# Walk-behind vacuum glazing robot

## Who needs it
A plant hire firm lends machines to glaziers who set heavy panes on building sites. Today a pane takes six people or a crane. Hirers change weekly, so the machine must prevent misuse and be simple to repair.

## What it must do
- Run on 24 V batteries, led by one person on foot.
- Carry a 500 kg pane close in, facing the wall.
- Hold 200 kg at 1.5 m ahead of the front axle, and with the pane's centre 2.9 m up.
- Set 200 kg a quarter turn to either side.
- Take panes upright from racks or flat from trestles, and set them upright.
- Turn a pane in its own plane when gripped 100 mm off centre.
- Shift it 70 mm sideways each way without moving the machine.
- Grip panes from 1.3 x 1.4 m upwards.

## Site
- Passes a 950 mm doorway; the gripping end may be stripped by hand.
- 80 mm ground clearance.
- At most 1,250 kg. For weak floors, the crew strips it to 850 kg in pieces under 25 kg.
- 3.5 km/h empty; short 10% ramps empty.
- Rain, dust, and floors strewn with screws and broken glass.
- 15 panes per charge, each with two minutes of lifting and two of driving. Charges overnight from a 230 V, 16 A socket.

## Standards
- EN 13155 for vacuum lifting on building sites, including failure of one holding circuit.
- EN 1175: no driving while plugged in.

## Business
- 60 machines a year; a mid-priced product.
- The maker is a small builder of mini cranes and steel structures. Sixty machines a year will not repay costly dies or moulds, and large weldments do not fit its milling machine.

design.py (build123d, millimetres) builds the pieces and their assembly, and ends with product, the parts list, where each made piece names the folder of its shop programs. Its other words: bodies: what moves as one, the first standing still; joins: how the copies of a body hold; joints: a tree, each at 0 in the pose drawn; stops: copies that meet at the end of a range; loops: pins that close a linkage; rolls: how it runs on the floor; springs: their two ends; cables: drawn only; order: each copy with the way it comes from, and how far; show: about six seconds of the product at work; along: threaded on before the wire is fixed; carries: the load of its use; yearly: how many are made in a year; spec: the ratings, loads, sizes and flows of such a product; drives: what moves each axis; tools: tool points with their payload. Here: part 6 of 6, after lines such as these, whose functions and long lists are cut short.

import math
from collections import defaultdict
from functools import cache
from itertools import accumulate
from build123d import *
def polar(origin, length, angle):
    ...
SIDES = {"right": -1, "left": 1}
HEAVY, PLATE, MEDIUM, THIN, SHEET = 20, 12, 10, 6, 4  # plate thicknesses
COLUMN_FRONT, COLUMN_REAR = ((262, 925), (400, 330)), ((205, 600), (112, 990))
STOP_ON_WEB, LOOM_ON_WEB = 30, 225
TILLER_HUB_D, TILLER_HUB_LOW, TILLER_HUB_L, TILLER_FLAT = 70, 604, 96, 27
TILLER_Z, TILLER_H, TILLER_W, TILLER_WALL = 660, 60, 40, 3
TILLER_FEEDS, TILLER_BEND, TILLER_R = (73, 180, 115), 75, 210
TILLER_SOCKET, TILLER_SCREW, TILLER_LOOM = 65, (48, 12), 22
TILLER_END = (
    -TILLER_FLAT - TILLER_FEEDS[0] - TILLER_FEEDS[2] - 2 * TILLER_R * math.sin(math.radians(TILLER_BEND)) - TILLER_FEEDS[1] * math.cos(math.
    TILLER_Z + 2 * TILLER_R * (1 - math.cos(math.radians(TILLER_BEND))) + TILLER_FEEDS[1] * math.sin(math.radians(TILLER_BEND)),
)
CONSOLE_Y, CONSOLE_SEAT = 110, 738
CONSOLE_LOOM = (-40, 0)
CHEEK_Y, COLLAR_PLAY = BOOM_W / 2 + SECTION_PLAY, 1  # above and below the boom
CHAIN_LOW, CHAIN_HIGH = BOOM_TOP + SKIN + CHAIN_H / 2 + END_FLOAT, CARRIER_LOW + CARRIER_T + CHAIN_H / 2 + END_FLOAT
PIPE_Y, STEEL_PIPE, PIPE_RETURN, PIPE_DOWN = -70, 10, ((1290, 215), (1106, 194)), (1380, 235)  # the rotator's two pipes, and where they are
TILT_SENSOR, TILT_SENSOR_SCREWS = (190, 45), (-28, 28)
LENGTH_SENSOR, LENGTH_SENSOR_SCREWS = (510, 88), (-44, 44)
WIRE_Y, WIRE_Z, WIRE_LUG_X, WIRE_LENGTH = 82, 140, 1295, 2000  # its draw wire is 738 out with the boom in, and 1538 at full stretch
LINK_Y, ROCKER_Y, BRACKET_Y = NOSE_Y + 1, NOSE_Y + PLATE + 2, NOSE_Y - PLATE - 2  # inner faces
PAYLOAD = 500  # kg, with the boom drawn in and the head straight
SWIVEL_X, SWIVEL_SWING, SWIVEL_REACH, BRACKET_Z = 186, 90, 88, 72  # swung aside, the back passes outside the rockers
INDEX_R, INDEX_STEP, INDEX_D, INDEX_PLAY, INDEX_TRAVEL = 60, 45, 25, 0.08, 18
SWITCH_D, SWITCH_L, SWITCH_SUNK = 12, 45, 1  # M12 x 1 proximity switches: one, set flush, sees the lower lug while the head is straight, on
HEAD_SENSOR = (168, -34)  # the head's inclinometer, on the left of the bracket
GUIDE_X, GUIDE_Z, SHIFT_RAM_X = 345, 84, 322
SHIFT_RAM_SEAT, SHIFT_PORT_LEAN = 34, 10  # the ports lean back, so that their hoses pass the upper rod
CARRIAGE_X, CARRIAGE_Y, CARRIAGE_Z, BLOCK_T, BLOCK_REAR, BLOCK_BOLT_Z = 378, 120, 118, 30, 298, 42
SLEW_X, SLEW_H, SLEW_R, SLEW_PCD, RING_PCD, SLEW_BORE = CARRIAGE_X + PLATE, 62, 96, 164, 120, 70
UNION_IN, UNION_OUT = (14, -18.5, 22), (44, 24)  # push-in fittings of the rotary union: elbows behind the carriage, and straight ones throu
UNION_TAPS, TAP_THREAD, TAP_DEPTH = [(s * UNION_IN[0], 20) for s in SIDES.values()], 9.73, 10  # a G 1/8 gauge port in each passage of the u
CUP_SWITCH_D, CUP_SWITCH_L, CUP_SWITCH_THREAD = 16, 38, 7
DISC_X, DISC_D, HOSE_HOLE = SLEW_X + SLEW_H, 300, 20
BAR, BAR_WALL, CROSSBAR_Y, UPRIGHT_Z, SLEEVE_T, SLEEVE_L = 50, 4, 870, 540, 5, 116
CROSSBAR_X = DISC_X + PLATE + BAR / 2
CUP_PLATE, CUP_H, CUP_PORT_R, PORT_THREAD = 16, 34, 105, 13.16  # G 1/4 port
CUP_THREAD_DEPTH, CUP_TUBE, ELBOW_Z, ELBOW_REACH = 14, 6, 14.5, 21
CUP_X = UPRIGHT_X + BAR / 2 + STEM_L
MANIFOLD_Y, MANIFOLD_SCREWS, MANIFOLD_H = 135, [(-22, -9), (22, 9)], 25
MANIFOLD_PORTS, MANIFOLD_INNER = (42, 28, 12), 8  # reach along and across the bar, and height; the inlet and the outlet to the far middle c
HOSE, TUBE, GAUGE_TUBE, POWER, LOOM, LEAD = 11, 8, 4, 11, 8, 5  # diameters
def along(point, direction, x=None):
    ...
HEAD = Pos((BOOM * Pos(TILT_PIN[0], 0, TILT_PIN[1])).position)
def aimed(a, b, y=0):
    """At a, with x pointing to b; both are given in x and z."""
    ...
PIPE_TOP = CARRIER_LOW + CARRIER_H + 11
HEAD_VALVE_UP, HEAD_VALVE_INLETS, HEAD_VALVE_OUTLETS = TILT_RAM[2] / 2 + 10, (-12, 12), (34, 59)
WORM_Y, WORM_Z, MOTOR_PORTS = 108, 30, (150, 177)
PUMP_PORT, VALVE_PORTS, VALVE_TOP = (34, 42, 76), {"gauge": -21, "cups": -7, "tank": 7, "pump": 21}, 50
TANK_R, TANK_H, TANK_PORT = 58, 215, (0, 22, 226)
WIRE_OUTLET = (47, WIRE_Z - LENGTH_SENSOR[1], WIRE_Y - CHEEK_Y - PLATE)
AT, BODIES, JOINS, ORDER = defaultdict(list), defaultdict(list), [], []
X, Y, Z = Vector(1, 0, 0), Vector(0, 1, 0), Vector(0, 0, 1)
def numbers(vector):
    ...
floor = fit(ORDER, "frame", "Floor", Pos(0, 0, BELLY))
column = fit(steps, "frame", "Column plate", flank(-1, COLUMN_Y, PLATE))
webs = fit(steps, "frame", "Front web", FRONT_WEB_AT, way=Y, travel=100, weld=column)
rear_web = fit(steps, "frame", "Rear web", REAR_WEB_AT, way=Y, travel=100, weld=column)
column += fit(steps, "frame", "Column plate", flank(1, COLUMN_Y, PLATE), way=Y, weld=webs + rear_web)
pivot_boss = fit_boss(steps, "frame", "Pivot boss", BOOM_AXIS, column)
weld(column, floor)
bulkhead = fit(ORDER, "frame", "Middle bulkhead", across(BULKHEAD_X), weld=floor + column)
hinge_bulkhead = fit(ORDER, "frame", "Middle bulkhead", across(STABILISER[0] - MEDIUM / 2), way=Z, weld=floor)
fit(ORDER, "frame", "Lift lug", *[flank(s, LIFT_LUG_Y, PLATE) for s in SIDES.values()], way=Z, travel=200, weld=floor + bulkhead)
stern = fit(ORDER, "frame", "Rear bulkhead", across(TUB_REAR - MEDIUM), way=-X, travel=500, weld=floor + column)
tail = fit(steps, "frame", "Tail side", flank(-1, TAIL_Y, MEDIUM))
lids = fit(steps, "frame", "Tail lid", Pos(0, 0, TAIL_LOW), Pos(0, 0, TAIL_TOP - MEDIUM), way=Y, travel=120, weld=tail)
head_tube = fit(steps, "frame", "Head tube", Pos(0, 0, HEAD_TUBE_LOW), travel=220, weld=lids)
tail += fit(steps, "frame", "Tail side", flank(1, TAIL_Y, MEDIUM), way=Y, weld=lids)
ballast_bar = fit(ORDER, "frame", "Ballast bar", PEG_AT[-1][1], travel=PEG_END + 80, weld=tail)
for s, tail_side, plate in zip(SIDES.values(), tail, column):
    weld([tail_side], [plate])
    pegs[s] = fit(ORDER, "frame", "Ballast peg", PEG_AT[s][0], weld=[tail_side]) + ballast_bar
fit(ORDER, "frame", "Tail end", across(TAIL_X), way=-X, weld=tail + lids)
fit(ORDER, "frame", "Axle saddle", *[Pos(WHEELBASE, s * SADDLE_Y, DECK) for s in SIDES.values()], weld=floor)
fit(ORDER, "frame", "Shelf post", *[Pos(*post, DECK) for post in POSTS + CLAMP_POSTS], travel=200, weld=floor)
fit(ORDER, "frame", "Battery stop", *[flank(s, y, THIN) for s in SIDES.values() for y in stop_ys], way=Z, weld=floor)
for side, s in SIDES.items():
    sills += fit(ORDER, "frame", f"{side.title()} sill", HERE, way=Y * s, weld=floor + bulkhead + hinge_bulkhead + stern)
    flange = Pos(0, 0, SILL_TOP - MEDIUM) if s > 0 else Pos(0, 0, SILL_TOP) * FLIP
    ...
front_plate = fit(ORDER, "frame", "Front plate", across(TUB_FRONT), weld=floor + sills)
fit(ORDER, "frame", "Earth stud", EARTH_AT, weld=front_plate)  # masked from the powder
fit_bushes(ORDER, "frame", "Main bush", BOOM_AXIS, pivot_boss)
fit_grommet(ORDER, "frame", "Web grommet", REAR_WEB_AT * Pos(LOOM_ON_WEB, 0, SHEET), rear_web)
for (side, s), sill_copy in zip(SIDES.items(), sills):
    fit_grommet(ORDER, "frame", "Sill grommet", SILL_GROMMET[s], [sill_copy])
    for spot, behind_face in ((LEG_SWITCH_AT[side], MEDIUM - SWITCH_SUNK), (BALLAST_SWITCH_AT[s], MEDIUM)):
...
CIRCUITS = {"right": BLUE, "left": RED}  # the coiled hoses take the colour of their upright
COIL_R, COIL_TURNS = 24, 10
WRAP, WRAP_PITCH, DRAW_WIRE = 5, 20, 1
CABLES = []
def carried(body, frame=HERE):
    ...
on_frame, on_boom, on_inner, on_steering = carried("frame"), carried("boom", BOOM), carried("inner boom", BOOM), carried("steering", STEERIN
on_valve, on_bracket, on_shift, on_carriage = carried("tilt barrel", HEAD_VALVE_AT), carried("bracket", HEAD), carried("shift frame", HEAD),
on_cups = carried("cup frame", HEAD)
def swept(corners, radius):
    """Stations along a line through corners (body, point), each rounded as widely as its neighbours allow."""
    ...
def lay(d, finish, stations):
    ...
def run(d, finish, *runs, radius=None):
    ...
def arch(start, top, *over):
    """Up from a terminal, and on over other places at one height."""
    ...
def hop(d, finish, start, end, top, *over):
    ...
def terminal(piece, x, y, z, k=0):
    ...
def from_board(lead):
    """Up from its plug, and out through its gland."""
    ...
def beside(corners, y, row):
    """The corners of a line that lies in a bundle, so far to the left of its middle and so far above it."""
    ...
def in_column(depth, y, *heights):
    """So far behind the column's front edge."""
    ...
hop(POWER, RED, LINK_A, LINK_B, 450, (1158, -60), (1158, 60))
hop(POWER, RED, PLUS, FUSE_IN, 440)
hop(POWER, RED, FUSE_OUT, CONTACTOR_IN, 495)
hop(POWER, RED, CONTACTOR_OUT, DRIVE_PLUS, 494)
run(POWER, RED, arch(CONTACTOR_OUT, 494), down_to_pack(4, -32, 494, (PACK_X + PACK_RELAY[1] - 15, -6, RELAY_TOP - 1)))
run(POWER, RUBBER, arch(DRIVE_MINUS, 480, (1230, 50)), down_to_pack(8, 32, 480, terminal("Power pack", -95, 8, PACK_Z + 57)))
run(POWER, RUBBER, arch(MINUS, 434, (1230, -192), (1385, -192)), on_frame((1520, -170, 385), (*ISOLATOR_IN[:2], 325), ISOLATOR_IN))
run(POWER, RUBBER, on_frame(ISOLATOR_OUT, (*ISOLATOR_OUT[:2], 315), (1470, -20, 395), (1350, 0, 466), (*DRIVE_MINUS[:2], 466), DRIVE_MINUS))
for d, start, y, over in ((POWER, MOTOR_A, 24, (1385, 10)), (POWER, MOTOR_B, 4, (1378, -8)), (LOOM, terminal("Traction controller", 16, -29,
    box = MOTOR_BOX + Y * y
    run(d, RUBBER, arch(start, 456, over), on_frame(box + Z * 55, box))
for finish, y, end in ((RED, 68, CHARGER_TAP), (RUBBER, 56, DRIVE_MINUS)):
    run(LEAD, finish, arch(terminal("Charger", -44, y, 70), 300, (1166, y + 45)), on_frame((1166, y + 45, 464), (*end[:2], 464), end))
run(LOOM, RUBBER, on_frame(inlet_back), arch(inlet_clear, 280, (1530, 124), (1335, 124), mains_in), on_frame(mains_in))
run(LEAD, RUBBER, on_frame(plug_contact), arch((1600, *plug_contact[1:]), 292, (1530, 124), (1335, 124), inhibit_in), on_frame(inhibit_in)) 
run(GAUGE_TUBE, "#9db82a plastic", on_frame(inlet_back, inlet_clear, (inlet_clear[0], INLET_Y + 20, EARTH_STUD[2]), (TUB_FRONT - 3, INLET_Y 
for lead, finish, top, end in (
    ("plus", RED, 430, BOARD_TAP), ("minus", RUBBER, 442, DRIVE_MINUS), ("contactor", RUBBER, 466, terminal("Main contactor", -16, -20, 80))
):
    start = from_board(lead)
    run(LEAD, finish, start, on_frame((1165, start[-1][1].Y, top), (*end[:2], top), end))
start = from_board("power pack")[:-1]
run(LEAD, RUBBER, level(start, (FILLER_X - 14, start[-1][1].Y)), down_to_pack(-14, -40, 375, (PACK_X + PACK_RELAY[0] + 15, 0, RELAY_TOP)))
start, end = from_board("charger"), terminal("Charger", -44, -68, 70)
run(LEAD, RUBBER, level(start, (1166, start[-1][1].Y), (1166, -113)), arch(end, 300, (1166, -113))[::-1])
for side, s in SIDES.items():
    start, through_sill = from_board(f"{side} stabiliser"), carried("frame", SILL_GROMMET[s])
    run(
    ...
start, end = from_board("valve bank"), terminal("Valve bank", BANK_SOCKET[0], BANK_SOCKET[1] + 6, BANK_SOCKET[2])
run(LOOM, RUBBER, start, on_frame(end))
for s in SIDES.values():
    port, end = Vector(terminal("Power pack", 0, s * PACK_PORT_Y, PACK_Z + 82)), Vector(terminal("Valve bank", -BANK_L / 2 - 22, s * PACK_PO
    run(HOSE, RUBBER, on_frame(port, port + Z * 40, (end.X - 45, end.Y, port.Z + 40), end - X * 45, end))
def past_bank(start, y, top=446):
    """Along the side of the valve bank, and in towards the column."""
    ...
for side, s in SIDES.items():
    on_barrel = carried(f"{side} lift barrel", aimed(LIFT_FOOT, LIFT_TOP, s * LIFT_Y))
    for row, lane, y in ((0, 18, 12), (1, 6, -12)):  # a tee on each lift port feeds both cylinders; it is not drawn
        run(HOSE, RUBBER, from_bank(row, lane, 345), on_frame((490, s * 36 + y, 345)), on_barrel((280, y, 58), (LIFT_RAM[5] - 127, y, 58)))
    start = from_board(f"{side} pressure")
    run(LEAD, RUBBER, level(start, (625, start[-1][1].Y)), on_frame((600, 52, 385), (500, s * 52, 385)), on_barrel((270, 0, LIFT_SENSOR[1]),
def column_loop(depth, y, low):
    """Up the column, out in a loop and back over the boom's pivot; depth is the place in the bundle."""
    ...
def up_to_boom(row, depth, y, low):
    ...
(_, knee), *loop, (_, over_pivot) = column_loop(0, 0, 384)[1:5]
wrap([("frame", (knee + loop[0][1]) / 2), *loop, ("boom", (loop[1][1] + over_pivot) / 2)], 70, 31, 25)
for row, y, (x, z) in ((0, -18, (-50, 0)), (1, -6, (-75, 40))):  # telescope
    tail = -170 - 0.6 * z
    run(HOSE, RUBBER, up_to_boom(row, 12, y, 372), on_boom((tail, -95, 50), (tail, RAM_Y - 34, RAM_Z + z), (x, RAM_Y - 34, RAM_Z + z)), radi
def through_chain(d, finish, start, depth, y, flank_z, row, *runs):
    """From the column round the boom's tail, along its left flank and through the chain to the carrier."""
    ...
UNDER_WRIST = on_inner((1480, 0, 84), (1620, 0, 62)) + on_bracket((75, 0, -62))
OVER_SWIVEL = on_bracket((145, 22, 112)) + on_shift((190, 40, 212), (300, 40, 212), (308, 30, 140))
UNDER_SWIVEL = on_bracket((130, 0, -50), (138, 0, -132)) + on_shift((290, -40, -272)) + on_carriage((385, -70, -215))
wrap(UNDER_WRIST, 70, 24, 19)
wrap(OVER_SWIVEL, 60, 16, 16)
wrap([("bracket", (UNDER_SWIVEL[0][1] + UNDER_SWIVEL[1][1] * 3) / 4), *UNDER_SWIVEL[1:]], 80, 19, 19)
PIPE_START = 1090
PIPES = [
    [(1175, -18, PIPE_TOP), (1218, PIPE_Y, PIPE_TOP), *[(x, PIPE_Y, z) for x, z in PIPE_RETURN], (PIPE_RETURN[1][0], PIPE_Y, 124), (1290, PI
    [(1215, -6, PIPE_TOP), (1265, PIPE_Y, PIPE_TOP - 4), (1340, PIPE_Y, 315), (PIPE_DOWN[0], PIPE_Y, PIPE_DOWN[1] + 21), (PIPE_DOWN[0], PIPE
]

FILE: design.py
for k, (y, corners, port) in enumerate(zip((-18, -6), PIPES, MOTOR_PORTS[::-1])):
    through_chain(HOSE, RUBBER, up_to_boom(2 + k, 0, y, 384), 0, y, 166 + 11 * k, 6, on_inner((1005, y, CHAIN_HIGH + 6), (1060, y, PIPE_TOP), (PIPE_START, y, PIPE_TOP)))
    run(STEEL_PIPE, "chrome", on_inner((PIPE_START, y, PIPE_TOP), *corners))
    row, motor_x = 11 * k - 5.5, SLEW_X + WORM_Z
    run(
        HOSE, RUBBER, on_inner(corners[-1], (PIPE_DOWN[0] - 6 * k, PIPE_Y - 10 * k, 80 - 22 * k)), beside(UNDER_WRIST, -12, row), beside(UNDER_SWIVEL, -6, row),
        on_carriage((motor_x, -port, -120), (motor_x, -port, WORM_Y - 48)), radius=80,
    )

# Tilt and shift: two hoses and a lead to the head valve, and from there two hoses to the shift cylinder and leads to the head's sensors
for k, (y, inlet) in enumerate(zip((6, 18), HEAD_VALVE_INLETS[::-1])):
    x, out = 1335 - 14 * k, 128 - 14 * k
    through_chain(HOSE, RUBBER, up_to_boom(3 - k, 0, y, 384), 0, y, 188 + 11 * k, 6, on_inner((x, y, CHAIN_HIGH + 6), (x, out + 14, 350)), on_valve((inlet, out, 60), (inlet, 50, 60)))
    lane, port, z = 11 * k - 5.5, (CARRIAGE_Y - BLOCK_T - 12) * (2 * k - 1), HEAD_VALVE_OUTLETS[k]
    union = [(u, port, v) for u, v in (polar((SHIFT_RAM_X, 0), reach, 90 + SHIFT_PORT_LEAN) for reach in (85, 42))]
    run(
        HOSE, RUBBER, on_valve((108, 0, z), (160 + 14 * k, 0, z), (170 + 14 * k, 95, z - 20)), on_inner((1362 + 14 * k, 95, 300), (1362 + 14 * k, 80, 94)), beside(UNDER_WRIST, 0, lane),
        on_bracket((146, 22 + lane, -10)), beside(OVER_SWIVEL, lane, 0), on_carriage(*union), radius=60,
    )
start = past_bank(from_board("head"), -18) + column_loop(-12, -18, 446)
through_chain(LOOM, RUBBER, start, -12, -14, 208.5, -6.5, on_inner((1320, -14, CHAIN_HIGH - 6.5), (1300, 75, 345)), on_valve((0, 75, 104), (0, 17, 104)))


def to_head(k, y, row):
    """From the junction on the head valve down the left of the nose, and under the tilt pin."""
    return on_valve((0, 17, 116), (0, 85 + 6 * k, 116)) + on_inner((1350, 85 + 6 * k, 300), (1350, 78 + 6 * k, 90)) + beside(UNDER_WRIST, y, row)


switch_top = SWITCH_L - PLATE - BRACKET_Z
run(LEAD, RUBBER, to_head(0, 17, 0), on_bracket((140, 31, -10), (SWIVEL_X + 30, 31, 0), (SWIVEL_X + INDEX_R, 0, 0), (SWIVEL_X + INDEX_R, 0, switch_top)))
sensor_y = BRACKET_Y + PLATE + 14
run(LEAD, RUBBER, to_head(1, 8, -11.5), on_bracket((100, 14, -84), (104, sensor_y, -84), (112, sensor_y, HEAD_SENSOR[1]), (HEAD_SENSOR[0] - 21, sensor_y, HEAD_SENSOR[1])))
for k, ((y, z), lane) in enumerate(zip(UNION_TAPS, ((-6, 13), (8, 11.5)))):
    run(
        LEAD, RUBBER, to_head(2 + k, *lane), on_bracket((146, 1 + 6 * k, -10), (146, 1 + 6 * k, 78)), beside(OVER_SWIVEL, 6 * k - 3, 10),
        on_carriage((310, y, 100), (310, y, 48), (SLEW_X - CUP_SWITCH_L - 14, y, z + 2), (SLEW_X - CUP_SWITCH_L, y, z)), radius=40,
    )

# Boom angle and length
sensor_y = CHEEK_Y + PLATE + 14
start = past_bank(from_board("boom sensors"), 18) + column_loop(-12, 18, 446)
run(LEAD, RUBBER, start, on_boom((-110, 30, 74), (-110, sensor_y, 60), (TILT_SENSOR[0] - 60, sensor_y, TILT_SENSOR[1]), (TILT_SENSOR[0] - 21, sensor_y, TILT_SENSOR[1])), radius=70)
run(LEAD, RUBBER, on_boom((TILT_SENSOR[0] + 21, sensor_y, TILT_SENSOR[1]), (250, sensor_y, TILT_SENSOR[1]), (400, sensor_y, 116), (LENGTH_SENSOR[0] - 35, sensor_y, 116)))
run(DRAW_WIRE, "stainless steel", on_boom((LENGTH_SENSOR[0] + WIRE_OUTLET[0], WIRE_Y, WIRE_Z)), on_inner((WIRE_LUG_X, WIRE_Y, WIRE_Z)))

on_web = carried("frame", aimed(*COLUMN_REAR))


def through_web(y, lift):
    return on_web((LOOM_ON_WEB + lift, y, -37), (LOOM_ON_WEB + lift, y, 50))


def to_console(start, y, lift, top):
    """Up the back of the column, and through its rear web."""
    return past_bank(start, y, top) + in_column(93, y, top) + through_web(y, lift)


def behind(piece, depth, k=0, side=0):
    return on_frame(terminal(piece, side, 0, -depth, k))


def coil(start, end):
    """Stations of a coiled hose that leaves one port and enters another."""
    (_, a), (_, b) = start[-1], end[0]
    axis = along(a, b - a, X.cross(b - a).normalized())
    length, steps = (b - a).length, 6 * COIL_TURNS
    stations = []
    for i in range(steps + 1):
        angle = 60 * i
        point = axis * Pos(*polar((0, 0), COIL_R, angle), length * i / steps)
        way = (axis * Pos(*polar((0, 0), 2 * math.pi * COIL_R, angle + 90), length / COIL_TURNS)).position - a
        stations.append(("cup frame", point.position, way))
    return stations


# Two vacuum circuits: pump, valve block, tank, gauge, and the line through the rotary union to a manifold; the hose of each middle cup comes from the far one
for k, (side, s) in enumerate(SIDES.items()):
    colour, ports = CIRCUITS[side], {name: terminal("Vacuum valve", 0, y, VALVE_TOP, k) for name, y in VALVE_PORTS.items()}
    pump, tank, switch = [Vector(terminal(piece, *point, k)) for piece, point in (("Vacuum pump", PUMP_PORT), ("Vacuum tank", TANK_PORT), ("Vacuum valve", (-46, 0, 22)))]
    run(TUBE, colour, on_frame(pump, pump + X * 12, (*ports["pump"][:2], pump.Z), ports["pump"]))
    run(TUBE, colour, on_frame(tank, (tank.X, s * 218, tank.Z), (tank.X, s * 218, 456), (*ports["tank"][:2], 456), ports["tank"]))
    run(LOOM, RUBBER, from_board(f"{side} vacuum"), on_frame((1200, s * 70, 458), (switch.X + 12, s * 70, 458), switch + Vector(12, 0, 60), switch + Vector(12, 0, 11)))
    hop(LEAD, RUBBER, tuple(switch + Vector(4, 0, 11)), terminal("Vacuum pump", 0, -30, 60, k), 440)
    run(GAUGE_TUBE, colour, to_console(arch(ports["gauge"], 468, (1290, s * 62), (880, s * 62)), 8 * s, 8, 466), behind("Vacuum gauge", 75, k), behind("Vacuum gauge", 40, k))
    y, row, elbow_x = 14 * k, 9 * k - 4.5, SLEW_X + UNION_IN[1]
    start = past_bank(arch(ports["cups"], 468, (1290, s * 52), (880, s * 52)), 6 * s) + column_loop(-12, 6 * s, 446)
    through_chain(
        TUBE, colour, start, -12, y, 216.5 + 8 * k, -6.5, on_inner((1345 - 12 * k, y, CHAIN_HIGH - 6.5), (1345 - 12 * k, 64, 285), (1345 - 12 * k, 64, 94)), beside(UNDER_WRIST, 10, row),
        beside(UNDER_SWIVEL, 5, row), on_carriage((elbow_x, s * UNION_IN[0], -150), (elbow_x, s * UNION_IN[0], -UNION_IN[2])),
    )
    port_x, coil_x = CROSSBAR_X + BAR / 2 + MANIFOLD_PORTS[2], CROSSBAR_X + BAR + 8
    z, inner, lane, over_x = s * UNION_OUT[0], MANIFOLD_Y - MANIFOLD_PORTS[0], s * MANIFOLD_INNER, port_x + 26
    run(TUBE, colour, on_cups((DISC_X + UNION_OUT[1], 0, z), (port_x, 0, z), (port_x, s * (inner - 28), lane), (port_x, s * inner, lane)))
    for tier, elbow in zip((-1, 0, 1), ELBOWS[side]):
        if tier:
            start = on_cups((port_x, s * MANIFOLD_Y, MANIFOLD_PORTS[1] * tier), (port_x, s * MANIFOLD_Y, 70 * tier), (coil_x, s * (MANIFOLD_Y + 70), 135 * tier))
        else:
            start = on_cups(*[(x, s * y, lane) for x, y in ((port_x, -inner), (port_x, 24 - inner), (over_x, 0), (over_x, MANIFOLD_Y + 40), (over_x, MANIFOLD_Y + 70))], (coil_x, s * (MANIFOLD_Y + 150), -50))
        end = carried("cup frame", elbow)((105, 0 if tier else 30 * s, 35), (55, 0, ELBOW_Z), (ELBOW_REACH, 0, ELBOW_Z))
        lay(CUP_TUBE, colour, swept(start[:-1], 30)[:-1] + coil(start, end) + swept(end[1:], 0)[1:])

# Console, stop buttons and tiller
run(LOOM, RUBBER, to_console(from_board("console"), 8, -6, 458), behind("Selector", 80), behind("Selector", 34))
for first, second, depth in (
    (("Selector", 0), ("Key switch", 0), 58), (("Selector", 0), ("Grip button", 0), 58), (("Key switch", 0), ("Release button", 1), 58), (("Grip button", 0), ("Release button", 0), 58),
    (("Selector", 0), ("Battery meter", 0), 62), (("Selector", 0), ("Lever base", 0), 80), (("Key switch", 0), ("Stop body", 0), 70), (("Grip button", 0), ("Alarm", 0), 66),
):
    run(LEAD, RUBBER, *[behind(piece, reach, k) for (piece, k), reach in ((first, 34), (first, depth), (second, depth), (second, 34))])
run(LEAD, RUBBER, behind("Stop body", 34), behind("Stop body", 90), through_web(0, 3)[::-1], behind("Stop body", 56, 1), behind("Stop body", 34, 1))
straight, rise = TILLER_FEEDS[0] + TILLER_R * math.tan(math.radians(TILLER_BEND / 2)), TILLER_END[1] - TILLER_Z
knee = -TILLER_FLAT - straight
inlet = (-TILLER_FLAT - TILLER_LOOM, 0, TILLER_Z)
lay(LEAD, RUBBER, swept(
    to_console(arch(terminal("Traction controller", 0, -29, 56), 476, (1240, -60), (880, -60)), -8, -6, 458) + on_frame((20, -30, 775), (-20, -25, 810), (*CONSOLE_LOOM, 800), (*CONSOLE_LOOM, CONSOLE_SEAT))
    + on_steering((inlet[0], 0, TILLER_Z + 34), inlet, (inlet[0] - 30, 0, TILLER_Z)), 22,
)[:-1] + swept(on_steering((inlet[0] - 30, 0, TILLER_Z), (knee, 0, TILLER_Z), (knee - rise / math.tan(math.radians(TILLER_BEND)), 0, TILLER_END[1]), (TILLER_END[0], 0, TILLER_END[1])), TILLER_R))


product = {
    "name": "Glazing robot",
    "yearly": 60,
    "pieces": PIECES,

    "bodies": dict(BODIES),
    "joins": JOINS,
    "joints": JOINTS,
    "stops": STOPS,
    "loops": LOOPS,
    "springs": [{"copy": "Index spring-1", "from": ["index pin", numbers(SPRING_SEATS[0].position)], "to": ["shift frame", numbers(SPRING_SEATS[1].position)]}],
    "rolls": {"along": [1, 0, 0], "wheels": [["right drive", "Front tyre-1"], ["left drive", "Front tyre-2"], ["right rear wheel", "Rear tyre-1"], ["left rear wheel", "Rear tyre-2"]]},
    # Cylinders are rated at 180 bar and peak at the relief valve's 200: the lift as drawn, the tilt at 50 degrees down, where it is weakest under the full moment.
    # One motor drives both wheels through the differential, and the lift's figures are those of its two cylinders together
    "drives": [
        {"joint": "right drive", "by": ["Transaxle-1", "Drive hub-1"], "rated": 95, "peak": 225, "speed": 325, "brake": True},
        {"joint": "left drive", "by": ["Transaxle-1", "Drive hub-2"], "rated": 95, "peak": 225, "speed": 325, "brake": True},
        {"joint": "lift", "by": ["Lift barrel-1", "Lift rod-1"], "rated": 21000, "peak": 23500, "speed": 4, "brake": True},
        {"joint": "telescope", "by": ["Telescope barrel-1", "Telescope rod-1"], "rated": 13500, "peak": 15000, "speed": 60, "brake": True},
        {"joint": "tilt", "by": ["Tilt barrel-1", "Tilt rod-1"], "rated": 4450, "peak": 4950, "speed": 8, "brake": True},
        {"joint": "shift", "by": ["Shift barrel-1", "Shift rod-1"], "rated": 8800, "peak": 9800, "speed": 10, "brake": True},
        {"joint": "rotate", "by": ["Slew housing-1", "Slew ring-1"], "rated": 600, "peak": 800, "speed": 9, "brake": True},
    ],
    # The rated load is that with the boom drawn in and the head straight; the controller holds the load to the chart above the cables
    "tools": [{"on": "Crossbar-1", "at": numbers((HEAD * Pos(CUP_X + CUP_H, 0, 0)).position), "payload_kg": PAYLOAD}],
    "carries": [{"on": [f"Cup plate-{k + 1}" for k in range(len(AT["Cup plate"]))], "newtons": 9.81 * PAYLOAD}],
    "cables": CABLES,
    "order": ORDER,
    "show": [
        {"move": {"roll": 400, "lift": -8, "tilt": 8, "lever": 20}, "seconds": 1},
        *[run_out(k, lift=7 * k - 8, tilt=8 - 7 * k) for k in range(1, 6)],
        {"move": {"rotate": 90, "shift": 70, "index": INDEX_TRAVEL, "lever": 0}, "seconds": 1.2},
        {"move": {"swivel": INDEX_STEP, "steer": 25}, "seconds": 0.7},
        {"move": {"swivel": 0, "steer": 0, "rotate": 0, "shift": 0}, "seconds": 1},
        *[run_out(k, lift=5.4 * k, tilt=-5.4 * k, index=0) for k in range(4, -1, -1)],
    ],
    "spec": {
        "grams": 1000000,
        "volts": 24,
        "flows": [{"of": "air", "in": numbers((elbows[1] * Pos(ELBOW_REACH - 2, 0, ELBOW_Z)).position), "out": numbers((elbows[1] * Pos(0, 0, 6 - CUP_PLATE)).position), "bore": 4} for elbows in ELBOWS.values()],
    },
}
